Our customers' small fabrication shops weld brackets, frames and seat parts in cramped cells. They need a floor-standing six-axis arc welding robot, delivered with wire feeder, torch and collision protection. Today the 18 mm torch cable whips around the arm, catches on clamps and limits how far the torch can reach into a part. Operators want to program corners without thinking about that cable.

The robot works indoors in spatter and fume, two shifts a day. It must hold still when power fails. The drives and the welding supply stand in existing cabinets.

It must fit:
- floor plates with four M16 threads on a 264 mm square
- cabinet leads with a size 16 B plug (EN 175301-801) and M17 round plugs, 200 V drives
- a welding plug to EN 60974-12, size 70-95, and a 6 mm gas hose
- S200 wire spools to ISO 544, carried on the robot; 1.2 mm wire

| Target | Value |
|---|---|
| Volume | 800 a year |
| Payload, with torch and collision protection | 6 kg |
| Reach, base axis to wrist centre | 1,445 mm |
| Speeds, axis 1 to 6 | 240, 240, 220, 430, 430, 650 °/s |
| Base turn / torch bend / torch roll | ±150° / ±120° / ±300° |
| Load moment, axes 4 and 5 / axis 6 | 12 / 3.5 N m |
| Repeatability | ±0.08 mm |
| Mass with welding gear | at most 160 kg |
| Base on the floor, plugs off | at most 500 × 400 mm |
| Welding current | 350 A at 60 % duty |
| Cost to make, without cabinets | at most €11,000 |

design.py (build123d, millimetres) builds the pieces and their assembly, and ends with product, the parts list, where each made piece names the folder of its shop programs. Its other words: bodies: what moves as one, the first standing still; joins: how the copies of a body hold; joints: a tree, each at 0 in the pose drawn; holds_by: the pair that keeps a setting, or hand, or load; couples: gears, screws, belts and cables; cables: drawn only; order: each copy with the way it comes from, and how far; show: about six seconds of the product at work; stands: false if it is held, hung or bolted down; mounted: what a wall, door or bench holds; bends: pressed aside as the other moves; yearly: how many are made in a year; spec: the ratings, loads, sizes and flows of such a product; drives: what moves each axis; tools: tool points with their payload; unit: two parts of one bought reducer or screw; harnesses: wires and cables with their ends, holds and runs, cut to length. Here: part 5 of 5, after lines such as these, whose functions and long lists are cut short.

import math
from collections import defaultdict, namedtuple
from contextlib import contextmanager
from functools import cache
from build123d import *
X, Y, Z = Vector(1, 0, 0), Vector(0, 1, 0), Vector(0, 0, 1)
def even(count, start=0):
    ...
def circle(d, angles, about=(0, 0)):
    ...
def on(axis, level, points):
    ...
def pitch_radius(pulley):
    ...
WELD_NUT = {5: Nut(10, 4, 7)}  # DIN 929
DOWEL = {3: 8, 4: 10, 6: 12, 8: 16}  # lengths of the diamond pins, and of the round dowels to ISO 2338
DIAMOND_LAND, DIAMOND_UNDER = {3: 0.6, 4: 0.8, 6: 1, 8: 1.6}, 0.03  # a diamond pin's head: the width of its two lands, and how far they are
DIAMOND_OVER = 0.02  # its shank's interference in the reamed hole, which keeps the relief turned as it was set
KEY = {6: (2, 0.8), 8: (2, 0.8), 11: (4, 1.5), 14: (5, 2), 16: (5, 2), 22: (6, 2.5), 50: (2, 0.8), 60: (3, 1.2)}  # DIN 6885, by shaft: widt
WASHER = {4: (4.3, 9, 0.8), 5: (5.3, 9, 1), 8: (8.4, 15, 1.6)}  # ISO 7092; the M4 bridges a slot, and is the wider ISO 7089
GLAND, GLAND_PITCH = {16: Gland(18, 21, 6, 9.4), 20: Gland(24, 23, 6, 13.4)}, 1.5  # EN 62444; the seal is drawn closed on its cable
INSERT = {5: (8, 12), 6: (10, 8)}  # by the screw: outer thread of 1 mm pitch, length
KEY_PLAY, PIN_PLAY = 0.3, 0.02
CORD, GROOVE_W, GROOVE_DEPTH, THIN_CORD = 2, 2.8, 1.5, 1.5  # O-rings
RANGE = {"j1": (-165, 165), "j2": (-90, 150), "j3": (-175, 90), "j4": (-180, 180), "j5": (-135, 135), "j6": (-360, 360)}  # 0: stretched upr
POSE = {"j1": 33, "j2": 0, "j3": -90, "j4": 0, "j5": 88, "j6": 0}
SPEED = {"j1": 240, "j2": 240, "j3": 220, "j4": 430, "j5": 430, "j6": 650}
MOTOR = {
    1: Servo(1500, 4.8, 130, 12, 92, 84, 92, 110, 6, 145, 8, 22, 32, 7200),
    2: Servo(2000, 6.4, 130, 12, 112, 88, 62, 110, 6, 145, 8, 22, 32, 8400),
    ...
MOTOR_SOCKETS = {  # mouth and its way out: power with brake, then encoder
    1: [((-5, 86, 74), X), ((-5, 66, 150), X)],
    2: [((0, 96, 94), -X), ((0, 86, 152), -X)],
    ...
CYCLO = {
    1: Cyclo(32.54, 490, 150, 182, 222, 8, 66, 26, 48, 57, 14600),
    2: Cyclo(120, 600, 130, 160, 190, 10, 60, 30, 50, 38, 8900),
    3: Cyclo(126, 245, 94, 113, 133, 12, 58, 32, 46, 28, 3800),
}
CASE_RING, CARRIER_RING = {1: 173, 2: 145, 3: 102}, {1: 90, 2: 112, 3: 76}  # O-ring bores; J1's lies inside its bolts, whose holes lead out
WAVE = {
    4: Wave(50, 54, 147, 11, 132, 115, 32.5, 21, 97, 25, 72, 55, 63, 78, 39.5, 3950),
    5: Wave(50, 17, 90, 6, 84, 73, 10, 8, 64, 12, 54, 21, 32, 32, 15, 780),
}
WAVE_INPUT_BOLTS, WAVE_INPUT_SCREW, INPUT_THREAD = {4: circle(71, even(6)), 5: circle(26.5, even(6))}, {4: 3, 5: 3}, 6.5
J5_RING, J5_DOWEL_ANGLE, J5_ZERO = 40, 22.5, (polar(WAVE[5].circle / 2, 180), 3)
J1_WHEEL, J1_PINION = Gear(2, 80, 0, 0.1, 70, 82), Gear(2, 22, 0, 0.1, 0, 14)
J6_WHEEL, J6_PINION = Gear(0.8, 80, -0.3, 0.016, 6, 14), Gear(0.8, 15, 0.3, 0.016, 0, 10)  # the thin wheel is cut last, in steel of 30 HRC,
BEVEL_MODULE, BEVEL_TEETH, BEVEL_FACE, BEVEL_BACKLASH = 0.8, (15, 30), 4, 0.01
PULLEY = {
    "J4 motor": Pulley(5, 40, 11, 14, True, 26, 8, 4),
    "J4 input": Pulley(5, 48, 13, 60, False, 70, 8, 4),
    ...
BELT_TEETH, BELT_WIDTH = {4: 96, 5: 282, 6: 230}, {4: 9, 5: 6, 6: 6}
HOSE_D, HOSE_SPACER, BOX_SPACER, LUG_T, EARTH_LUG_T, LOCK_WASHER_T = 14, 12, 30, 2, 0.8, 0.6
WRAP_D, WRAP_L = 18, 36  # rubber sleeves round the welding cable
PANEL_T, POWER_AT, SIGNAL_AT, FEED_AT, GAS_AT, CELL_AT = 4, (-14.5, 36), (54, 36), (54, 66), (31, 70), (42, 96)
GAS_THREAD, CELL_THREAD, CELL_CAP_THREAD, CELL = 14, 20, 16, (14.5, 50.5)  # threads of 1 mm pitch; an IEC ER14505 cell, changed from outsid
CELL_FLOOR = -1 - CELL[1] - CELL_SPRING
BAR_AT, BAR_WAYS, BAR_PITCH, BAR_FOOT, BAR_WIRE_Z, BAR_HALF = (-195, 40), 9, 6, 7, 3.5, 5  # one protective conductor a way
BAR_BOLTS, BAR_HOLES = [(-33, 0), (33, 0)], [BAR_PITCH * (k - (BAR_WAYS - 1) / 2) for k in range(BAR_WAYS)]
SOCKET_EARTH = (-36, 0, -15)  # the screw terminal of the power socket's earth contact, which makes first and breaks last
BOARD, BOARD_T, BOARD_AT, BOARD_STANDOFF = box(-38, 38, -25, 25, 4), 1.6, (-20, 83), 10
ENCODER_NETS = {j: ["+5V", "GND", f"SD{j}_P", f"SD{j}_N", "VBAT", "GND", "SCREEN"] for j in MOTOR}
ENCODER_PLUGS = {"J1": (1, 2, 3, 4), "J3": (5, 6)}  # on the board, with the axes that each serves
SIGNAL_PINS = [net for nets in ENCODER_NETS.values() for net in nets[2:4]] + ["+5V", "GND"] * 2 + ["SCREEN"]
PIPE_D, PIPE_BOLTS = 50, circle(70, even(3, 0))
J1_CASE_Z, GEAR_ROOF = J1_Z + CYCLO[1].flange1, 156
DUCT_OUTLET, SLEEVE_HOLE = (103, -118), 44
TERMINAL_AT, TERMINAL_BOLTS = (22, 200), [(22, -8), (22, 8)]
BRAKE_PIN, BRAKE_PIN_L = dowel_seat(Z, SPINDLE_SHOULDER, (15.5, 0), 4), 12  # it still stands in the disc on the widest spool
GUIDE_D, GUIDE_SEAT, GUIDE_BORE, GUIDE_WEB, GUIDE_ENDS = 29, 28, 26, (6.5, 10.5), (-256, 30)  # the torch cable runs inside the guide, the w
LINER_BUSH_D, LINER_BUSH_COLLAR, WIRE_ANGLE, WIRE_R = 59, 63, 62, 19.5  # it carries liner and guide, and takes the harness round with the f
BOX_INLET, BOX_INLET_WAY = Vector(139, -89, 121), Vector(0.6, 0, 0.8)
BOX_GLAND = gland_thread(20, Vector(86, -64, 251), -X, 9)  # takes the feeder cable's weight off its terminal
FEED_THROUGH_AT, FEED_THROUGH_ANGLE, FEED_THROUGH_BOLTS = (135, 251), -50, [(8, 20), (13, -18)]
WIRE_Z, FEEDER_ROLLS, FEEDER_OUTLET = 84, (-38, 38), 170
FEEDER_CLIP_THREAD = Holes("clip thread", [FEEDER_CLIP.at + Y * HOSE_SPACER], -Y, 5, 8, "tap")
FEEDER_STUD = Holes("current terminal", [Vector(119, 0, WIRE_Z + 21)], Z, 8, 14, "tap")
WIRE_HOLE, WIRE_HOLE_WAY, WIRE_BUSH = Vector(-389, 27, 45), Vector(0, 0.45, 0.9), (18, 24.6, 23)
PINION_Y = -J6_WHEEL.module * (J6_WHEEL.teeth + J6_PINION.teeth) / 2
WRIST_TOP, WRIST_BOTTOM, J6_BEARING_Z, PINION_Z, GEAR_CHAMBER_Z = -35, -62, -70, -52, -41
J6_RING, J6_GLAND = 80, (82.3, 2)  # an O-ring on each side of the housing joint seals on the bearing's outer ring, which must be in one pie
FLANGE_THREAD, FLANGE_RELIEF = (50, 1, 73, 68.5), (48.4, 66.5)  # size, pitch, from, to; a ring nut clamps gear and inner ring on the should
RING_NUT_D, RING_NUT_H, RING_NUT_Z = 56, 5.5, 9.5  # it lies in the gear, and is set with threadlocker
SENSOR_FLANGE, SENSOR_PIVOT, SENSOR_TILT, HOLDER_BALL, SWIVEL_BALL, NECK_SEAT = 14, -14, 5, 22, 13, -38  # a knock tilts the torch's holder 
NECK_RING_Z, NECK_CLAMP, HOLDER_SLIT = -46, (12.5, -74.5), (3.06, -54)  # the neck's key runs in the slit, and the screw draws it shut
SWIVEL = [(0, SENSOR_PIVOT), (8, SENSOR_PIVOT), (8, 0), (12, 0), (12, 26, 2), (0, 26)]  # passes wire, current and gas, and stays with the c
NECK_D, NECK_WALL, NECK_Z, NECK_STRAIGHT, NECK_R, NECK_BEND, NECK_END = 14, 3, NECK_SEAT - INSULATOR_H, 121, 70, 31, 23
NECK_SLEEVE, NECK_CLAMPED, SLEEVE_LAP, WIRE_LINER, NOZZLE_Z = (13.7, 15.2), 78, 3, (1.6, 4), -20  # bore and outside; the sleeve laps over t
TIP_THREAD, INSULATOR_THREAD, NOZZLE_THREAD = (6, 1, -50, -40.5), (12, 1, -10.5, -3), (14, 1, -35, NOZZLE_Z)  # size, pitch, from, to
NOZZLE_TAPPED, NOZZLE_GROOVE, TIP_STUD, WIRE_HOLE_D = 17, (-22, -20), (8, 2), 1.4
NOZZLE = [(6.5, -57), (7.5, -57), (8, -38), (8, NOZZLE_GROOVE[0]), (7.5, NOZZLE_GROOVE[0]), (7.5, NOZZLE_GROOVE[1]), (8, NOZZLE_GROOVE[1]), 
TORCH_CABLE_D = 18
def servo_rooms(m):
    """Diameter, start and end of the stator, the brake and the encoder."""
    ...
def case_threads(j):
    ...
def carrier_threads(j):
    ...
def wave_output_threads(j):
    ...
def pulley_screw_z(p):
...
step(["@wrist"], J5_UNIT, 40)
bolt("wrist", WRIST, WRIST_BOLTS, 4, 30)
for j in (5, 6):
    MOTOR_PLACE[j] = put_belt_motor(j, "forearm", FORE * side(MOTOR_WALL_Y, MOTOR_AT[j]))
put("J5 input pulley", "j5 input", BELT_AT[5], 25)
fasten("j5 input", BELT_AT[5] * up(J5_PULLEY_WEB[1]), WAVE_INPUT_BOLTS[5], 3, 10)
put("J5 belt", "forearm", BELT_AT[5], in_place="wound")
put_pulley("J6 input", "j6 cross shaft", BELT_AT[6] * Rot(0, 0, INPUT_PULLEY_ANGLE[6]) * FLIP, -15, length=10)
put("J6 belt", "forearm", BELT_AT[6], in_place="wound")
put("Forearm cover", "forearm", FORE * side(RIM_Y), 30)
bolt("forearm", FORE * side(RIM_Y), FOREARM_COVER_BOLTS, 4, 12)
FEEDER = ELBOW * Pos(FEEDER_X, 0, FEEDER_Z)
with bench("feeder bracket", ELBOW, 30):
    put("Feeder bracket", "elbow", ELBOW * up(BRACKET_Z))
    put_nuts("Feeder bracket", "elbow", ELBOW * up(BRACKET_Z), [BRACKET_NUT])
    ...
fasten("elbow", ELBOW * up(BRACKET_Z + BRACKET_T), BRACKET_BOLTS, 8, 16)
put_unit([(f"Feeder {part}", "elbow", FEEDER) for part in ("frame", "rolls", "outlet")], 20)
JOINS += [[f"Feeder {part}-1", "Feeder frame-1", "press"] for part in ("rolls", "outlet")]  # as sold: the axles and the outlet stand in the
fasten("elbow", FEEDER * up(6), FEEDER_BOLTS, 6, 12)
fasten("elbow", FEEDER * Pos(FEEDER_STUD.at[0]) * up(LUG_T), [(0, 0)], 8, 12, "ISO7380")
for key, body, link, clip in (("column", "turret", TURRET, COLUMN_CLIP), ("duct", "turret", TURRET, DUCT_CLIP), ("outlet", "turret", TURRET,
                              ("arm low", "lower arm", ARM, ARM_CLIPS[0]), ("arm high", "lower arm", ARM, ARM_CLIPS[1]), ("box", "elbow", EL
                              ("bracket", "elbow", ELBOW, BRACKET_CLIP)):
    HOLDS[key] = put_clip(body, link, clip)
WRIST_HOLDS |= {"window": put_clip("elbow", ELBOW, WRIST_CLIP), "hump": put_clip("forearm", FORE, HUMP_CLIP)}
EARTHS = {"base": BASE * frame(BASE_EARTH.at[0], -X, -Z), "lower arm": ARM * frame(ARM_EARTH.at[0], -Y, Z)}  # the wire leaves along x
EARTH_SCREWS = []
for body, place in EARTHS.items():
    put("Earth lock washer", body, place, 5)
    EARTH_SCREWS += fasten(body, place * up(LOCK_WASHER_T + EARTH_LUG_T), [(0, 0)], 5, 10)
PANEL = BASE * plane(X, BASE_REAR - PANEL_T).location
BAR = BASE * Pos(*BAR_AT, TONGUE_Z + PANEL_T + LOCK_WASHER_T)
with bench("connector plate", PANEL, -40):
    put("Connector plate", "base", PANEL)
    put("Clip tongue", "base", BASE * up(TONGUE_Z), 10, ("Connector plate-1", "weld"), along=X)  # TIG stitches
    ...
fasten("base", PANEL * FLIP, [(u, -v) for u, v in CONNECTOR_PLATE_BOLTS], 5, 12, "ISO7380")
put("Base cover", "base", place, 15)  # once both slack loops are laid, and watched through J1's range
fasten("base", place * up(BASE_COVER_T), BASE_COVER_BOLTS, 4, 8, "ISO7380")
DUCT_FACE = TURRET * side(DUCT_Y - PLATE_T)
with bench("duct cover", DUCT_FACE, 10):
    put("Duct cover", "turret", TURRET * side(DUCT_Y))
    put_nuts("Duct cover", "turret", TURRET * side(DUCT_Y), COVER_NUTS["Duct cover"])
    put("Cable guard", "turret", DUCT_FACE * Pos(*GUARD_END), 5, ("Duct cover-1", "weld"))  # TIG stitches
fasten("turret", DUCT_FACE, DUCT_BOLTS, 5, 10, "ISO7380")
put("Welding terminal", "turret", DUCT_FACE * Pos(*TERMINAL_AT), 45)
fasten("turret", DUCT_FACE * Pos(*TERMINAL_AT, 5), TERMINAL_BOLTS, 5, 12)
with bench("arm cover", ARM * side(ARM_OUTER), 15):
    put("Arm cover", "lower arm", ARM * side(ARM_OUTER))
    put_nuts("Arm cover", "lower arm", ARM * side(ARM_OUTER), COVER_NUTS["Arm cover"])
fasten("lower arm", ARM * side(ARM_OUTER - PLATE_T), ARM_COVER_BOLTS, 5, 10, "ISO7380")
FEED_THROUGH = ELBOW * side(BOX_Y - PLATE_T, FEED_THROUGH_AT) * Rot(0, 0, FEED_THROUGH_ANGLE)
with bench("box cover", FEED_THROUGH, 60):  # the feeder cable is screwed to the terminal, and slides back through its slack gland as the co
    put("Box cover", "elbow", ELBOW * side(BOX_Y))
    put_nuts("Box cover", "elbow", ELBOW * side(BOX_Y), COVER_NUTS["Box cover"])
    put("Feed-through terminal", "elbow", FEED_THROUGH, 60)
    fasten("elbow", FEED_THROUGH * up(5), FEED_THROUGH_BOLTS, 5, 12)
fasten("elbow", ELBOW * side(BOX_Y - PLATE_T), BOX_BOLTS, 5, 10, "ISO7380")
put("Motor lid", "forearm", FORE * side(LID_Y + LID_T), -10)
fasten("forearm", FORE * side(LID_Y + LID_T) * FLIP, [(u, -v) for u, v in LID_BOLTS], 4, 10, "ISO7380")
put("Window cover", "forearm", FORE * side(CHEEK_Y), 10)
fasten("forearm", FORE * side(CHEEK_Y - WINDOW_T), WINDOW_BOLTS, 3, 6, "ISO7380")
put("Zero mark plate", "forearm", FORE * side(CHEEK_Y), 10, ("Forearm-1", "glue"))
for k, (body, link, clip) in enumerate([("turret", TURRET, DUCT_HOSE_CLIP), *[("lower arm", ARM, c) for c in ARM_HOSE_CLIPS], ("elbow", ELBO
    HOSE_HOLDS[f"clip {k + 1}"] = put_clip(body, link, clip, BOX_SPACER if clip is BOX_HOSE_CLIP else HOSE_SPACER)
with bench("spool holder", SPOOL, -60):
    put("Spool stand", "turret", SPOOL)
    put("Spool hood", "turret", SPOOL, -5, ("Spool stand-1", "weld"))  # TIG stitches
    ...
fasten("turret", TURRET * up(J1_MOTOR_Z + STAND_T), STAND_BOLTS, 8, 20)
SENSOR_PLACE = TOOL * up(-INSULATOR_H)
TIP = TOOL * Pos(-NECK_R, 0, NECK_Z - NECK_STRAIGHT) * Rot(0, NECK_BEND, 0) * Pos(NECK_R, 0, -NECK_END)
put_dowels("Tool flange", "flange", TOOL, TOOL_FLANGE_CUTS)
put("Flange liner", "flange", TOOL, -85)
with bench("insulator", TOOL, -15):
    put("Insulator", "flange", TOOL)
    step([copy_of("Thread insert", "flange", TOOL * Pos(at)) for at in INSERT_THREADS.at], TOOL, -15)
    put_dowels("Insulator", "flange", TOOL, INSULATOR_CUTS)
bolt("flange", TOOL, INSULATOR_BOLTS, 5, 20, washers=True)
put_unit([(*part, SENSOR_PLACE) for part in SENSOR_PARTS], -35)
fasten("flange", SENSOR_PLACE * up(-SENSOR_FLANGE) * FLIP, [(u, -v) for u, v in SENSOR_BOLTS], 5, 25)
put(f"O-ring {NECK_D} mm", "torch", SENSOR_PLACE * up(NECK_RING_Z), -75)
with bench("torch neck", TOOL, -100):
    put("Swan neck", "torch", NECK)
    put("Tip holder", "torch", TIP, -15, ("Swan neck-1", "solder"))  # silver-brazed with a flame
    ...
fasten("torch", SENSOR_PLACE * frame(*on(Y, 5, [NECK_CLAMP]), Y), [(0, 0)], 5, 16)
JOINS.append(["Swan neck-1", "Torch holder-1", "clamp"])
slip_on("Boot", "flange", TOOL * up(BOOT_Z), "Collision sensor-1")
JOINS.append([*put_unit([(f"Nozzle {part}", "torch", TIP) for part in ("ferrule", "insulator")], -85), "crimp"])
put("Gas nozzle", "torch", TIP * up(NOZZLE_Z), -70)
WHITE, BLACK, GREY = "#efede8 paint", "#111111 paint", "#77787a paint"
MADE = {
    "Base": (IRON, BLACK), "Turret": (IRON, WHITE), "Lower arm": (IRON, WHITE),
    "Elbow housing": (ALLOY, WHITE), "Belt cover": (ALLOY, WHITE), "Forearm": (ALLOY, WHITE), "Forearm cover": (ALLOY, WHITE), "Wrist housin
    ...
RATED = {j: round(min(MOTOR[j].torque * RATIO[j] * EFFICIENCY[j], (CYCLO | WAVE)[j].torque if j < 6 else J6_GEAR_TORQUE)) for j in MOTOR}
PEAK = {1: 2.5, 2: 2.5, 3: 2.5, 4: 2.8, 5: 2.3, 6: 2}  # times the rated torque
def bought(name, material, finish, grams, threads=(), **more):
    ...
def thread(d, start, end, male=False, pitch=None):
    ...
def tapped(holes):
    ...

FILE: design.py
def pieces():
    listed = {name: {"folder": name.lower().replace(" ", "_"), "material": material, "finish": finish} for name, (material, finish) in MADE.items()} | SCREWS
    listed["Tip holder"]["threads"] = [thread(6, Z * TIP_THREAD[2], Z * TIP_THREAD[3]), thread(INSULATOR_THREAD[0], Z * INSULATOR_THREAD[2], Z * INSULATOR_THREAD[3], True, 1)]
    listed["Contact tip"]["threads"] = [thread(6, Z * TIP_STUD[0], Z * TIP_STUD[1], True)]
    listed["Gas nozzle"]["threads"] = [thread(14, Z * 0, Z * -NOZZLE_TAPPED, pitch=1)]
    listed["Tool flange"]["threads"] = [thread(FLANGE_THREAD[0], Z * FLANGE_THREAD[2], Z * FLANGE_THREAD[3], True, FLANGE_THREAD[1])]
    listed["Ring nut"]["threads"] = [thread(FLANGE_THREAD[0], Z * 0, Z * RING_NUT_H, pitch=FLANGE_THREAD[1])]
    for j, m in MOTOR.items():
        name = f"AC servo motor 200 V {m.watts} W, {m.torque} N m, 5000 rpm, {m.side} flange, with 24 V brake and absolute encoder"
        flange = [thread(m.screw, (*p, 0), (*p, m.flange)) for p in circle(m.circle, even(4, 45)) if j > 3]
        d, z0, z1 = servo_rooms(m)[1]
        brake = 0.005 * d**2 * (z1 - z0)
        listed[f"J{j} motor brake"] = bought(name, "steel", "blackened steel", brake)
        listed[f"J{j} motor housing"] = bought(name, "aluminium", BLACK, 0.39 * (m.grams - brake), flange)
        for part, material, finish, share in (("stator", "copper", "copper", 0.36), ("rotor", "steel", "steel", 0.24), ("encoder", "FR4", "green plastic", 0.01)):
            listed[f"J{j} motor {part}"] = bought(name, material, finish, share * (m.grams - brake))
    listed["J4 motor end cap"] = bought(listed["J4 motor housing"]["bought"], "PA6", "#b3261e plastic", 5)
    for j, c in CYCLO.items():
        name = f"{'hollow ' * (j == 1)}cycloidal reducer with main bearings, {c.ratio} to 1, {c.torque} N m"
        listed[f"J{j} reducer case"] = bought(name, "alloy steel", "grey steel" if j == 1 else WHITE, 0.42 * c.grams, tapped(case_threads(j)) * (j > 1))
        listed[f"J{j} reducer carrier"] = bought(name, "alloy steel", "steel", (0.46 if j == 1 else 0.54) * c.grams, tapped(carrier_threads(j)))
        listed[f"J{j} reducer {'centre' if j == 1 else 'input'} gear"] = bought(name, "alloy steel", "bright steel", (0.12 if j == 1 else 0.04) * c.grams)
        for bore in (PIPE_D, J5_RING, CASE_RING[j], CARRIER_RING[j], MOTOR[j].pilot + 2):
            listed[f"O-ring {bore} mm"] = {"bought": f"ORING {bore}x{CORD}", "material": "rubber NBR"}
    for j, w in WAVE.items():
        name = f"sealed {'large-bore' if j == 4 else 'size 20 flat'} strain wave reducer with output bearing and {w.bore} mm hollow shaft, ratio {w.ratio}, {w.torque} N m"
        listed[f"J{j} reducer housing"] = bought(name, "alloy steel", "grey steel", 0.66 * w.grams)
        listed[f"J{j} reducer output"] = bought(name, "bearing steel", "bright steel", 0.29 * w.grams, tapped(wave_output_threads(j)))
        listed[f"J{j} reducer input shaft"] = bought(name, "alloy steel", "bright steel", 0.05 * w.grams, [thread(WAVE_INPUT_SCREW[j], (*p, -w.hub_z), (*p, INPUT_THREAD - w.hub_z)) for p in WAVE_INPUT_BOLTS[j]])
    for name, p in PULLEY.items():
        z, rim = pulley_screw_z(p), p.hub_d / 2 if p.hub > 5 else pitch_radius(p) - 2
        grams = 0.0027 * math.pi * ((pitch_radius(p) ** 2 - p.bore**2 / 4) * p.face + max(p.hub_d**2 - p.bore**2, 0) / 4 * p.hub)
        hub, threads = ("keyway", [thread(p.screw, (p.bore / 2 + KEY[p.bore][1] + KEY_PLAY, 0, z), (rim, 0, z))]) if p.screw else ("pilot and six bolt holes", [])
        listed[f"{name} pulley"] = bought(f"timing pulley HTD {p.pitch}M, {p.teeth} teeth, bore {p.bore} with {hub}", "aluminium 6061", "aluminium", grams, threads)
    for j, teeth in BELT_TEETH.items():
        pitch = PULLEY[f"J{j} motor"].pitch
        listed[f"J{j} belt"] = bought(f"timing belt round-tooth {pitch} mm, {BELT_WIDTH[j]} wide, endless, {teeth * pitch} long, {teeth} teeth", "rubber", "black rubber", 14, flexible=True)
    for k, name in enumerate(("Bevel pinion", "Bevel wheel")):
        listed[name] = bought(f"hardened bevel gear, lapped as a pair, module {BEVEL_MODULE}, {BEVEL_TEETH[k]} teeth", "alloy steel", "blackened steel", (5, 16)[k])
    for ring, share in (("outer", 0.68), ("inner", 0.32)):
        listed[f"Bearing 686 {ring} ring"] = {"bought": "BEARING 686"}
        listed[f"Bearing 6812 {ring} ring"] = bought("deep groove ball bearing 6812-2Z, 60 x 78 x 10, 11.4 kN", "bearing steel", "ground steel", 104 * share)
        listed[f"J6 bearing {ring} ring"] = bought("preloaded crossed roller ring RE5013, 50 x 80 x 13, plain one-piece outer ring", "bearing steel", "ground steel", 270 * share)
    for name in PLACES:
        if name.startswith("Cable clip"):
            listed[name] = bought(f"cushioned steel cable clamp for a {name[11:]} bundle, {'two M5 fixings' if str(WRAP_D) in name else 'M5 fixing'}", "steel", "zinc steel", 9)
    feeder, mount = "four-roll robot wire feeder 24 V 80 W with gas valve", "in-line torch mount with 400 A slip ring and collision switch 24 V"
    holder, cap = "panel holder M20x1 for one AA cell, with contact spring and solder tags", "screw cap with contact for the panel holder"
    insulator = "ceramic torch nozzle insulator, M12x1 inside and M14x1 outside, with a brass guard ferrule"
    return listed | {
        "J1 pipe seal": bought("rotary shaft seal 50 x 62 x 5, type G, nbr", "rubber", "black rubber", 11),
        "J6 flange seal": bought("rotary shaft seal 58 x 72 x 8, type A, nbr", "rubber", "black rubber", 24),
        "J6 upper seal": bought("rotary shaft seal 48 x 58 x 4, type G, nbr", "rubber", "black rubber", 5),
        "Cross shaft seal": bought("rotary shaft seal 6 x 12 x 4, type A, nbr", "rubber", "black rubber", 0.8),
        **{f"O-ring {bore} mm": {"bought": f"ORING {bore}x{THIN_CORD}", "material": rubber} for bore, rubber in ((J6_RING, "rubber NBR"), (NECK_D, "rubber FKM"))},
        "Bevel shim": bought("bearing shim 11 x 13 x 0.5, from a set in steps of 0.02", "steel", "steel", 0.15),
        "Sleeve shim": bought("bearing shim 14 x 16 x 0.5, from a set in steps of 0.02", "steel", "steel", 0.18),
        "Spring pin": bought("slotted spring pin ISO 8752 2 x 10, heavy duty, 2.82 kN", "spring steel", "blackened steel", 0.15, flexible=True),
        **{f"Parallel key {width} mm": bought(f"parallel key DIN6885 A {width} x {width} x {length}, steel C45", "steel", "steel", 0.0074 * width**2 * length) for width, length in ((2, 8), (3, 10))},
        **{f"Washer M{d}": bought(f"hardened washer ISO {7089 if d == 4 else 7092}, {bore} x {od} x {t}, 300 HV", "steel", "blackened steel", 0.0062 * (od**2 - bore**2) * t) for d, (bore, od, t) in WASHER.items()},
        "Grease plug M10": bought("taper screw plug DIN906 M10x1, steel, hexagon socket 5", "steel", "zinc steel", 4, [thread(10, Z * 0, Z * -8, True, 1)]),
        "Grease plug M18": bought("headless screw plug M18x1.5, parallel thread with sealant coat, hexagon socket", "steel", "zinc steel", 16, [thread(18, Z * 0, Z * -10, True, 1.5)]),
        **{f"Weld nut M{d}": bought(f"hexagon weld nut DIN929 M{d}", "steel", BLACK, 0.45 * nut.high, [thread(d, Z * -0.7, Z * nut.high)]) for d, nut in WELD_NUT.items()},
        "Spool knob": bought("fluted disc knob 63 with stud M10 x 20", "PA6-GF30", "black plastic", 75, [thread(10, Z * 0, Z * -20, True)]),
        "Buffer bush": bought("flanged compression limiter for M6, 8 x 5.4", "steel", "blackened steel", 1.9),
        "Earth lock washer": bought("serrated lock washer 5.3 x 10 x 0.6", "steel", "zinc steel", 0.3),
        "Earth bar": bought(f"brass earth bar 10 x 10, {BAR_WAYS} screw ways to 6 mm2, two M5 fixings", "brass", "brass", 52),
        **{f"Cable gland M{size}": bought(f"brass cable gland EN 62444 M{size}x1.5 with strain relief, for {g.cable - 3:.0f} to {g.cable + 1:.0f} mm", "brass", "nickel", 0.055 * g.flats**2, [thread(size, Z * 0, Z * -g.stud, True, GLAND_PITCH)]) for size, g in GLAND.items()},
        "Wire bush": bought("rubber cable bush 18 x 24.6 x 23", "rubber CR", "black rubber", 7),
        "Dowel 4 mm": {"bought": f"ISO2338 4x{DOWEL[4]}"},
        "Brake pin": {"bought": f"ISO2338 {BRAKE_PIN.d}x{BRAKE_PIN_L}"},
        **{f"Diamond pin {d} mm": bought(f"hardened diamond locating pin, shank {d + DIAMOND_OVER}, head {d - DIAMOND_UNDER}, {length} long", "steel", "ground steel", 0.0049 * d**2 * length) for d, length in DOWEL.items()},
        **{f"Clip spacer {high} mm": bought(f"spacer sleeve 5.3 x 10 x {high}", "steel", "blackened steel", 0.44 * high) for high in (HOSE_SPACER, BOX_SPACER)},
        "Board standoff": bought("brass board pillar M3 x 10, tapped through", "brass", "brass", 1.7, [thread(3, Z * 0, Z * BOARD_STANDOFF)]),
        "Power socket": bought("bulkhead socket size 16 B, insert 40 EEE: 40 crimp contacts 16 A 500 V and a leading earth contact", "aluminium", GREY, 220),
        "Signal socket": bought("round flange socket M17, 17 crimp contacts 3.6 A 50 V", "zinc", "nickel", 25),
        "Feeder socket": bought("round flange socket M17, 6 crimp contacts 14 A 250 V", "zinc", "nickel", 25),
        "Gas union": bought("push-in bulkhead union M14x1 for 6 mm tube, 10 bar", "brass", "nickel", 24, [thread(GAS_THREAD, Z * 0, Z * -8, True, 1)]),
        "Battery holder": bought(holder, "PA6-GF30", "black plastic", 12, [thread(CELL_THREAD, Z * 0, Z * -7, True, 1), thread(CELL_CAP_THREAD, Z * 4, Z * -2, pitch=1)]),
        "Battery spring": bought(holder, "spring steel", "nickel", 0.4, flexible=True),
        "Battery cap": bought(cap, "PA6-GF30", "black plastic", 4, [thread(CELL_CAP_THREAD, Z * 0, Z * -4.5, True, 1)]),
        "Battery contact": bought(cap, "brass", "nickel", 1.3),
        "Encoder battery": bought("primary lithium thionyl chloride cell ER14505, size AA, 3.6 V 2.6 Ah", "stainless steel", "#6a3fa0 plastic", 18),
        "Stop pin": bought("parallel pin ISO 2338 20 m6 x 45, unhardened", "steel", "steel", 110),
        "Stop ring": bought("polyurethane buffer ring 20 x 32 x 11.5, 90 Shore A", "TPU", "black rubber", 7),
        **{name: bought(f"steel thread insert M{d} in M{outer}x1, {length} long", "steel", "zinc steel", 2.5, [thread(outer, Z * 0, Z * length, True, 1), thread(d, Z * 0, Z * length)])
           for name, (d, (outer, length)) in zip(("Thread insert", "Thread insert M6"), INSERT.items())},
        "Nozzle ferrule": bought(insulator, "brass", "brass", 3.5),
        "Nozzle insulator": bought(insulator, "ceramic", "#4d463f plastic", 9, [thread(INSULATOR_THREAD[0], Z * -1, Z * -11, pitch=1), thread(NOZZLE_THREAD[0], Z * NOZZLE_THREAD[2], Z * NOZZLE_THREAD[3], True, 1)]),
        "Welding terminal": bought("insulated welding cable socket 70-95, 400 A", "PA6-GF30", "#2c2e32 plastic", 320),
        "Feeder frame": bought(feeder, "aluminium", "#34343c paint", 2300),
        "Feeder rolls": bought(feeder, "steel", "steel", 600, tapped(FEEDER_CLIP_THREAD)),
        "Feeder outlet": bought(feeder, "brass", "brass", 400, tapped(FEEDER_STUD)),
        "Feed-through terminal": bought("insulated angled feed-through terminal, 400 A", "PA6-GF30", "#1c1d20 plastic", 150),
        "Cable sleeve": bought("slit rubber cable sleeve 14 x 18.4, cut to length", "rubber CR", "black rubber", 5),
        "Neck sleeve": bought("silicone insulating sleeving for a 14 mm tube, cut to length", "silicone", "black rubber", 5),
        "Wire liner": bought("coiled steel torch liner 1.6 x 4, for 1.2 mm wire, cut to length", "spring steel", "steel", 16, flexible=True),
        "Torch swivel": bought(mount, "brass", "brass", 180),
        "Torch holder": bought(mount, "brass", "brass", 560, [thread(5, *on(Y, -HOLDER_SLIT[0] / 2, [NECK_CLAMP]), *on(Y, -12, [NECK_CLAMP]))]),
        "Sensor seat": bought(mount, "PPS-GF40", "black plastic", 20),
        "Collision sensor": bought(mount, "aluminium", "aluminium", 580),
    }


def hinge(name, fixed, moving, place, axis=Z):
    limits = {"range": [end - POSE[name] for end in RANGE[name]]} if name in RANGE else {}
    return {"name": name, "type": "hinge", "on": fixed, "moves": moving, "at": spot(place), "axis": way(place, axis), **limits}


# ================================================================ wiring
# The cabinet, which is left out, holds the six drives, the stop circuit and all supplies.
#   200 V three-phase, one drive a motor: power socket to J1 (9 A), J2 (11 A), J3 (6 A), J4 (2.8 A), J5 (1.6 A) and J6 (0.9 A)
#   protective earth: the power socket's earth contact to the earth bar, and from there one lead each to the base, the lower arm and the six motors
#   24 V brake outputs, which the stop circuit cuts together with the drives: power socket to each motor's plug, 0.3 to 0.9 A
#   5 V, 0.5 A, and one RS-485 pair an encoder: signal socket, battery board, one screened cable each; the screens are earthed at the board and go on through the socket
#   3.6 V from the cell in the connector plate, 3.3 V behind the board's diode: it holds the encoders' counts
#   24 V feeder motor (3.3 A), gas valve (0.2 A), collision switch: feeder socket to the feeder, the switch on through the torch cable; shielding gas: union to the feeder
#   welding current, 350 A at 60 % duty: terminal on the turret, outer cable, feeder, torch cable, neck, contact tip

PHASES = {1: ("AWG14", 9), 2: ("AWG12", 11), 3: ("1 mm2", 6), 4: ("AWG22", 2.8), 5: ("AWG22", 1.6), 6: ("AWG24", 0.9)}
MAIN_EARTH = "AWG12 green-yellow flex"
BRAKE_AMPS = {1: 0.9, 2: 0.9, 3: 0.5, 4: 0.3, 5: 0.3, 6: 0.3}
FEEDER_LEADS = [("FEED+", "AWG20 red", 3.3), ("FEED-", "AWG20 black", 3.3), ("VALVE+", "AWG22 orange", 0.2), ("VALVE-", "AWG22 brown", 0.2), ("SHOCK+", "AWG22 violet", 0.02), ("SHOCK-", "AWG22 grey", 0.02)]
ENCODER_COLOURS = ("red", "black", "blue", "violet", "orange", "brown", "green")  # three twisted pairs, and the screen's sleeved drain wire
MOTOR_PLUGS = {1: ("M17 6", "M12 8"), 2: ("M23 6", "M12 8"), 3: ("M17 6", "M12 8"), 4: ("M12 power 6", "M12 8"), 5: ("Micro-Fit 2x3", "Nano-Fit 2x4"), 6: ("Micro-Fit 2x3", "Nano-Fit 2x4")}  # sealed, but for those inside the forearm
PLUG_EXITS = {"m5": {"exit": -X}, "e5": {"exit": -Y}, "m6": {"exit": -X}, "e6": {"exit": -X}}
WRIST_AXES, WRIST_PLUGS = (5, 6), {"motors": ("Micro-Fit 2x6", (203, -98, 212)), "encoders": ("Nano-Fit 2x7", (203, -75, 212))}
WELDING_CABLE, WELDING_AMPS = "70 mm2 black silicone flex", 270  # the heat of 350 A at 60 % duty
SHOULDER_LOOP, ELBOW_LOOP, SLEEVE_D = [(130, -118, 325), (158, -116, 385), (156, -116, 455)], [(-47, -116, -51), (-30, -116, 0), (19, -112, 44), (89, -98, 77)], 33


def end(on, by, place, at, out, **more):
    return {"on": on if on[-1].isdigit() else f"{on}-1", "by": by, "at": spot(place, at), "out": way(place, out), **{key: way(place, v) if isinstance(v, Vector) else v for key, v in more.items()}}


def led(place, *points):
    return [spot(place, p) for p in points]


def sleeved(*via, colour=""):
    """A closed sleeve of silicone on glass cloth, proof against spatter: the second insulation of all 200 V leads outside a housing."""
    return {"via": list(via), "cover": colour + "sleeve"}


def motor_ends(j):
    return {f"{key}{j}": end(f"J{j} motor housing", plug, MOTOR_PLACE[j], at, out, row=X if f"{key}{j}" == "e5" else Y, keyed=f"tagged J{j}", **PLUG_EXITS.get(f"{key}{j}", {}))
            for key, plug, (at, out) in zip("me", MOTOR_PLUGS[j], MOTOR_SOCKETS[j])}


def motor_leads(*axes):
    """Net, the motor's pin, wire and amps."""
    leads = []
    for j in axes:
        (size, amps), brake = PHASES[j], "AWG22" if j <= 4 else "AWG26"
        pins = [("U", f"{size} red", amps), ("V", f"{size} white", amps), ("W", f"{size} black", amps), ("PE", f"{size} green-yellow", 0), ("BRAKE+", f"{brake} yellow", BRAKE_AMPS[j]), ("BRAKE-", f"{brake} blue", BRAKE_AMPS[j])]
        leads += [(f"J{j} {net}", f"m{j}.{k}", f"{wire} flex", load) for k, (net, wire, load) in enumerate(pins, 1)]
    return leads


def wrist_plugs(other, out):
    """One half of each plug pair in the elbow's cable box. Only a tool opens it, and the arm's own earth lead stays on."""
    return {key: end("Elbow housing", plug, ELBOW, at, out, row=Y, mates=f"{other}.{key}") for key, (plug, at) in WRIST_PLUGS.items()}


def bar_end(*ways):
    return end("Earth bar", "ferrule", BAR, (sum(BAR_HOLES[k] for k in ways) / len(ways), -BAR_HALF, BAR_WIRE_Z), -Y, row=X, pitch=BAR_PITCH)


def arm_harness():
    """It is drawn down from the elbow with bare crimp contacts, which are set into their housings at the base."""
    ends = {
        "power": end("Connector plate", "heavy-duty 40", PANEL, (*POWER_AT, 10), Z, drawn="Power socket-1", amps=16, fitted_in_place=True),
        "feed": end("Connector plate", "M17 6", PANEL, (*FEED_AT, 10), Z, drawn="Feeder socket-1", fitted_in_place=True),
        "union": end("Gas union", "fitting", PANEL, (*GAS_AT, 18), Z),
        "bar": bar_end(*range(2, BAR_WAYS)),
        "arm earth": end(EARTH_SCREWS[1], "ring M5", EARTHS["lower arm"], Z * LOCK_WASHER_T, X, row=Z),
        **{f"board {ref}": {"board": "Battery board-1", "ref": ref, "fitted_in_place": True} for ref in ENCODER_PLUGS},
        "feeder": end("Feeder frame", "M12 power 6", FEEDER, (100, 24, 26), X, keyed="tagged feeder"),
        "gas": end("Feeder frame", "fitting", FEEDER, (100, 39, 16), X),
        **wrist_plugs("Wrist", -Z),
        **{key: plug for j in (1, 2, 3, 4) for key, plug in motor_ends(j).items()},
    }
    cables = [{"kind": "black PU hose 6x4", "d": 6, "from": "union", "to": "gas"}]
    for ref, axes in ENCODER_PLUGS.items():
        for n, j in enumerate(axes):
            first, to = n * len(ENCODER_COLOURS), "encoders" if j in WRIST_AXES else f"e{j}"
            cores = [[net, str(first + k), str(first * (j in WRIST_AXES) + k), colour, 0.08] for k, (net, colour) in enumerate(zip(ENCODER_NETS[j], ENCODER_COLOURS), 1)]
            cables.append({"kind": "3x2x0.14 screened robot cable", "d": 4, "from": f"board {ref}", "to": to, "cores": cores})
    runs = [
        ["power", 100, "base"],
        ["feed", 125, "base"],
        ["union", 110, "base"],
        ["bar", 74, "base"],
        ["arm low", 85, *led(ARM, (-8, -114, 200)), "arm earth"],
        ["board J1", 110, "base"],
        ["board J3", 105, "base"],
        sleeved("base", 480, *led(BASE, (-85, 30, 24), (-35, 58, 18), (-12, 30, 20), (-8, 10, 45), (-8, 10, 90)), *led(TURRET, (-4, 11, 170), (15, 50, 215)), "column"),
        sleeved("column", 145, *led(TURRET, (15, 80, 296), (-20, 64, 258)), "m1"),
        ["column", 150, "e1"],
        sleeved("column", 130, "m2"),
        ["column", 175, *led(TURRET, (60, 130, 315)), "e2"],
        sleeved("base", 495, *led(BASE, (-85, -36, 24), (-25, -80, 18), (25, -62, 16), (14, -18, 32), (7, -8, 65), (7, -8, 110)), *led(TURRET, (2, -6, 170)), "duct", 130, "outlet"),
        sleeved("outlet", 345, *led(TURRET, *SHOULDER_LOOP), "arm low", 262, *led(ARM, (-26, -116, 280)), "arm high", 372, *led(ELBOW, *ELBOW_LOOP), "box", colour="grey "),
        ["box", 150, *led(ELBOW, (166, -94, 185), (135, -76, 178)), "rear"],
        ["box", 78, "motors"],
        ["box", 82, "encoders"],
        sleeved("rear", 112, "fork"),
        sleeved("fork", 130, "feeder"),
        ["fork", 175, "gas"],
        sleeved("fork", 95, "bracket"),
        sleeved("bracket", 130, "m3"),
        ["bracket", 175, "e3"],
        sleeved("bracket", 275, *led(ELBOW, (0, 105, 160), (70, 130, 178)), "m4"),
        ["bracket", 285, *led(ELBOW, (0, 115, 145), (70, 148, 160)), "e4"],
    ]
    holds = HOLDS | {"fork": {"at": spot(ELBOW, (-22, -46, 150)), "along": way(ELBOW, Vector(-0.8, 0.45, -0.4))}}
    leads = motor_leads(1, 2, 3, 4) + [(net, f"motors.{k}", *wire) for k, (net, _, *wire) in enumerate(motor_leads(*WRIST_AXES), 1)] + [("ARM PE", "arm earth.1", "AWG18 green-yellow flex", 0)]
    earths = [lead for lead in leads if lead[0].endswith("PE")]
    wires = [[net, f"power.{k}", *rest] for k, (net, *rest) in enumerate((lead for lead in leads if lead not in earths), 1)]
    wires += [[net, f"bar.{k}", *rest] for k, (net, *rest) in enumerate(earths, 1)]
    wires += [[net, f"feed.{k}", f"feeder.{k}", f"{wire} flex", load] for k, (net, wire, load) in enumerate(FEEDER_LEADS, 1)]
    return {"name": "Arm", "after": "Earth lock washer-2", "ends": ends, "holds": holds, "runs": runs, "wires": wires, "cables": cables}


def wrist_harness():
    """Fine single wires and two thin screened pairs, which take J4's twist along the torch guide."""
    ends = wrist_plugs("Arm", Z) | {key: plug | {"fitted_in_place": True} for j in WRIST_AXES for key, plug in motor_ends(j).items()}
    holds = WRIST_HOLDS | {"guide": {"tie": "Torch guide-1", "at": spot(GUIDE, (WIRE_R, 0, GUIDE_WEB[1] + 3)), "along": way(GUIDE)}}
    wires, cables = [[net, f"motors.{k}", *rest] for k, (net, *rest) in enumerate(motor_leads(*WRIST_AXES), 1)], []
    for n, j in enumerate(WRIST_AXES):
        cores = [[net, str(n * len(ENCODER_COLOURS) + k), str(k), colour, 0.08] for k, (net, colour) in enumerate(zip(ENCODER_NETS[j], ENCODER_COLOURS), 1)]
        data = [core for core in cores if core[0].startswith(("SD", "SCREEN"))]
        cables.append({"kind": "1x2x0.14 screened robot cable", "d": 2.9, "from": "encoders", "to": f"e{j}", "cores": data})
        wires += [[net, f"encoders.{pin}", f"e{j}.{to}", f"AWG26 {colour} flex", load] for net, pin, to, colour, load in cores if not net.startswith(("SD", "SCREEN"))]
    runs = [
        ["motors", 170, *led(ELBOW, (182, -94, 248), (150, -84, 215), (125, -70, 192)), "window"],
        ["encoders", 166, *led(ELBOW, (182, -74, 248), (150, -72, 215), (125, -68, 192)), "window"],
        sleeved("window", 200, *led(ELBOW, (0, -66, 191), (-42, -42, 209)), "cap"),
        sleeved("cap", 300, *led(ELBOW, (70, -14, 224), (160, -10, 227), (240, 6, 228)), "guide", 82, *led(FORE, WIRE_HOLE), "hump"),
        ["hump", 52, "m5"],
        ["hump", 92, *led(FORE, (-368, 48, 112)), "e5"],
        ["hump", 146, "m6"],
        ["hump", 140, "e6"],
    ]
    return {"name": "Wrist", "after": "Earth lock washer-2", "ends": ends, "holds": holds, "runs": runs, "wires": wires, "cables": cables}


HARNESSES = [
    arm_harness(),
    wrist_harness(),
    {"name": "Socket earth", "after": "Power socket-1",
     "ends": {"earth contact": end("Power socket", "ferrule", PANEL * Pos(*POWER_AT) * FLIP, SOCKET_EARTH, -Z), "bar": bar_end(0)},
     "runs": [["earth contact", 95, *led(BASE, (-206, -35, 24), (-212, 0, 20)), "bar"]],
     "wires": [["PE", "earth contact.1", "bar.1", MAIN_EARTH, 0]]},
    {"name": "Base earth", "after": "Earth lock washer-1",
     "ends": {"bar": bar_end(1), "base": end(EARTH_SCREWS[0], "ring M5", EARTHS["base"], Z * LOCK_WASHER_T, X, row=Z)},
     "runs": [["bar", 160, *led(BASE, (-206, 12, 21), (-192, -25, 21), (-175, -50, 32)), "base"]],
     "wires": [["PE", "bar.1", "base.1", MAIN_EARTH, 0]]},
    {"name": "Signal", "after": "Battery board-1",
     "ends": {"board": {"board": "Battery board-1", "ref": "J2"}, "signal": end("Connector plate", "M17 17", PANEL, (*SIGNAL_AT, 10), Z, drawn="Signal socket-1", amps=3.6)},
     "runs": [{"via": ["board", 110, "signal"], "cover": "twisted"}],
     "wires": [[net, f"board.{k}", f"signal.{k}", f"AWG26 {colour}", 0.25] for k, (net, colour) in enumerate(zip(SIGNAL_PINS, ["blue", "violet"] * 6 + ["red", "black"] * 2 + ["green"]), 1)]},

    {"name": "Battery", "after": "Battery board-1",
     "ends": {"board": {"board": "Battery board-1", "ref": "J4"}, "holder": end("Battery holder", "solder", PANEL, (*CELL_AT, 2 - CELL_FLOOR), Z, row=Y, pitch=8)},
     "runs": [{"via": ["board", 78, "holder"], "cover": "twisted"}],
     "wires": [["CELL", "board.1", "holder.1", "AWG24 red", 0.001], ["GND", "board.2", "holder.2", "AWG24 black", 0.001]]},
    {"name": "Welding cable",
     "ends": {"turret": end("Welding terminal", "screw", DUCT_FACE * Pos(*TERMINAL_AT), (0, 16, 21), Y), "elbow": end("Feed-through terminal", "screw", FEED_THROUGH, (16, 0, 21), X)},
     "holds": {f"clip {k}": HOSE_HOLDS[f"clip {k}"] for k in range(1, 5)},
     "runs": [["turret", 38, "clip 1", 401, *led(TURRET, (62, -190, 330), (140, -215, 417), (165, -201, 503)), "clip 2", 251, "clip 3", 476, *led(ELBOW, (-70, -172, -65), (-80, -185, 20), (-10, -182, 75), (105, -165, 92)), "clip 4", 106, "elbow"]],
     "wires": [["WELD", "turret.1", "elbow.1", WELDING_CABLE, WELDING_AMPS]]},
    {"name": "Feeder cable", "after": "Feeder outlet-1",
     "ends": {"elbow": end("Feed-through terminal", "screw", ELBOW, (FEED_THROUGH_AT[0] - 10, BOX_GLAND.at[0].Y, FEED_THROUGH_AT[1]), -X), "feeder": end("Feeder outlet", "ring M8", FEEDER, FEEDER_STUD.at[0], Vector(-0.92, -0.4, 0), row=Z, after="@box cover")},
     "holds": {"gland": HOSE_HOLDS["gland"] | {"after": "@box cover"}, "clip 5": HOSE_HOLDS["clip 5"] | {"after": HOSE_HOLDS["clip 5"]["by"]}},
     "runs": [{"via": ["elbow", 55, "gland", 464, *led(ELBOW, (20, -60, 268), (-40, -54, 292), (-100, -48, 302), (-170, -40, 302), (-304, -33, 294), (-304, -33, 226)), "clip 5", 115, "feeder"], "dressed": True}],
     "wires": [["WELD", "elbow.1", "feeder.1", "70 mm2 black silicone", WELDING_AMPS]]},  # coarse-stranded: it keeps the loop that it is bent to
    {"name": "Torch cable",
     "ends": {"feeder": end("Feeder outlet", "screw", FEEDER, (FEEDER_OUTLET, 0, WIRE_Z), X), "torch": end("Torch swivel", "screw", SENSOR_PLACE, (0, 0, SWIVEL[-1][1]), Z)},
     "runs": [["feeder", 928, *led(FORE, (-690, 0, 0), (-400, 0, 0), (-310, 14, -4), (-230, 28, 10), (-120, 20, 40), (-25, 4, 10)), *led(WRIST, (0, 0, -70)), "torch"]],
     "cables": [{"kind": "black robot torch cable with power braid, wire liner, gas tube and switch leads", "d": TORCH_CABLE_D, "from": "feeder", "to": "torch", "amps": WELDING_AMPS}]},
]
CLOTH_SLEEVES = [
    {"d": SLEEVE_D, "finish": "#85868c fabric", "through": [[body, spot(link, at), way(link, along)] for body, link, at, along in stations]} for stations in (
        [("turret", TURRET, (DUCT_OUTLET[0] + 2, DUCT_OUTLET[1], 276), Vector(0.3, 0, 1)), ("turret", TURRET, SHOULDER_LOOP[1], Vector(0.2, 0, 1)), ("lower arm", ARM, (-24, -116, 125), Z)],
        [("lower arm", ARM, (-40, -116, 432), Z), ("elbow", ELBOW, ELBOW_LOOP[1], Vector(0.55, 0, 0.85)), ("elbow", ELBOW, BOX_INLET, BOX_INLET_WAY)])
]

product = {
    "name": "Six-axis hollow-wrist arc welding robot",
    "yearly": 800,
    "pieces": pieces(),
    "bodies": BODIES,
    "joins": JOINS,
    "joints": [
        hinge("j1", "base", "turret", TURRET * up(J1_CASE_Z)),
        hinge("j2", "turret", "lower arm", ARM, Y),
        hinge("j3", "lower arm", "elbow", ELBOW, -Y),
        hinge("j4", "elbow", "forearm", J4_UNIT),
        hinge("j5", "forearm", "wrist", FORE, Y),
        hinge("j6", "wrist", "flange", WRIST * up(J6_BEARING_Z)),
        hinge("j1 gear", "turret", "j1 gear", TURRET * up(J1_CASE_Z)),
        hinge("j1 rotor", "turret", "j1 rotor", MOTOR_PLACE[1]),
        hinge("j2 rotor", "turret", "j2 rotor", MOTOR_PLACE[2]),
        hinge("j3 rotor", "elbow", "j3 rotor", MOTOR_PLACE[3]),
        hinge("j4 input", "elbow", "j4 input", J4_UNIT),
        hinge("j4 rotor", "elbow", "j4 rotor", MOTOR_PLACE[4]),
        hinge("j5 input", "forearm", "j5 input", J5_UNIT),
        hinge("j5 rotor", "forearm", "j5 rotor", MOTOR_PLACE[5]),
        hinge("j6 pinion", "wrist", "j6 pinion", WRIST * Pos(0, PINION_Y, PINION_Z)),
        hinge("j6 cross shaft", "wrist", "j6 cross shaft", CROSS, -Z),
        hinge("j6 rotor", "forearm", "j6 rotor", MOTOR_PLACE[6]),
        {"name": "knock", "type": "ball", "on": "flange", "moves": "torch", "at": spot(SENSOR_PLACE, Z * SENSOR_PIVOT), "axis": way(SENSOR_PLACE),
         "range": {motion: [-SENSOR_TILT, SENSOR_TILT] for motion in ("tilt", "lean", "turn")}, "holds_by": ["Sensor seat-1", "Torch holder-1"]},
    ],
    "couples": [
        {"follows": "j1 gear", "drive": "j1", "ratio": -CYCLO[1].ratio, "between": ["J1 reducer centre gear-1", "J1 reducer carrier-1"], "unit": True},
        {"follows": "j1 rotor", "drive": "j1 gear", "ratio": -J1_WHEEL.teeth / J1_PINION.teeth, "between": ["J1 pinion-1", "J1 reducer centre gear-1"]},
        {"follows": "j2 rotor", "drive": "j2", "ratio": -CYCLO[2].ratio, "between": ["J2 reducer input gear-1", "J2 reducer case-1"], "unit": True},
        {"follows": "j3 rotor", "drive": "j3", "ratio": -CYCLO[3].ratio, "between": ["J3 reducer input gear-1", "J3 reducer carrier-1"], "unit": True},
        *[{"follows": f"j{j} input", "drive": f"j{j}", "ratio": -WAVE[j].ratio, "between": [f"J{j} reducer input shaft-1", f"J{j} reducer output-1"], "unit": True} for j in WAVE],
        {"follows": "j6 pinion", "drive": "j6", "ratio": -J6_WHEEL.teeth / J6_PINION.teeth, "between": ["J6 pinion shaft-1", "J6 gear-1"]},
        {"follows": "j6 cross shaft", "drive": "j6 pinion", "ratio": -BEVEL_TEETH[1] / BEVEL_TEETH[0], "between": ["Bevel pinion-1", "Bevel wheel-1"]},
        *[{"follows": f"j{j} rotor", "drive": drive, "between": [f"J{j} motor pulley-1", f"J{j} input pulley-1"], "belt": f"J{j} belt-1"} for j, drive in ((4, "j4 input"), (5, "j5 input"), (6, "j6 cross shaft"))],
    ],
    "bends": [["Boot-1", copy] for copy in ("Torch holder-1", "Neck sleeve-1", "Swan neck-1")],
    "drives": [{"joint": f"j{j}", "by": [f"J{j} motor housing-1", f"J{j} motor rotor-1"], "rated": RATED[j], "peak": round(PEAK[j] * RATED[j]), "speed": SPEED[f"j{j}"], "brake": True, **({"with": "j5"} if j == 6 else {})} for j in MOTOR],
    "tools": [{"on": "Tool flange-1", "at": spot(TOOL), "payload_kg": 6}],
    "harnesses": HARNESSES,
    "cables": CLOTH_SLEEVES,
    "order": BENCHES[0],
    "show": [
        {"move": {"j1": -25, "j2": 32, "j3": -8, "j4": 35, "j5": -32, "j6": -180}, "seconds": 1.5},
        {"move": {"j1": 0, "j2": 26, "j3": -18, "j4": 30, "j5": -36, "j6": -150}, "seconds": 1.2, "steady": True},
        {"move": {"j1": 25, "j2": 32, "j3": -8, "j4": 25, "j5": -32, "j6": -120}, "seconds": 1.2, "steady": True},
        {"move": {"j1": 48, "j2": 28, "j3": -16, "j4": -35, "j5": -30, "j6": 185}, "seconds": 1.6, "steady": True},
        {"move": {"j1": 0, "j2": 0, "j3": 0, "j4": 0, "j5": 0, "j6": 0}, "seconds": 1.5},
    ],
    "stands": False,
    "mounted": ["Base-1"],
    "spec": {
        "grams": 160000,
        "flows": [{"of": "argon", "bar": 0.2, "in": spot(SENSOR_PLACE, Z * 20), "out": spot(TIP, (4.5, 0, NOZZLE_Z + NOZZLE[0][1] + 2))}],  # through the torch
    },
}
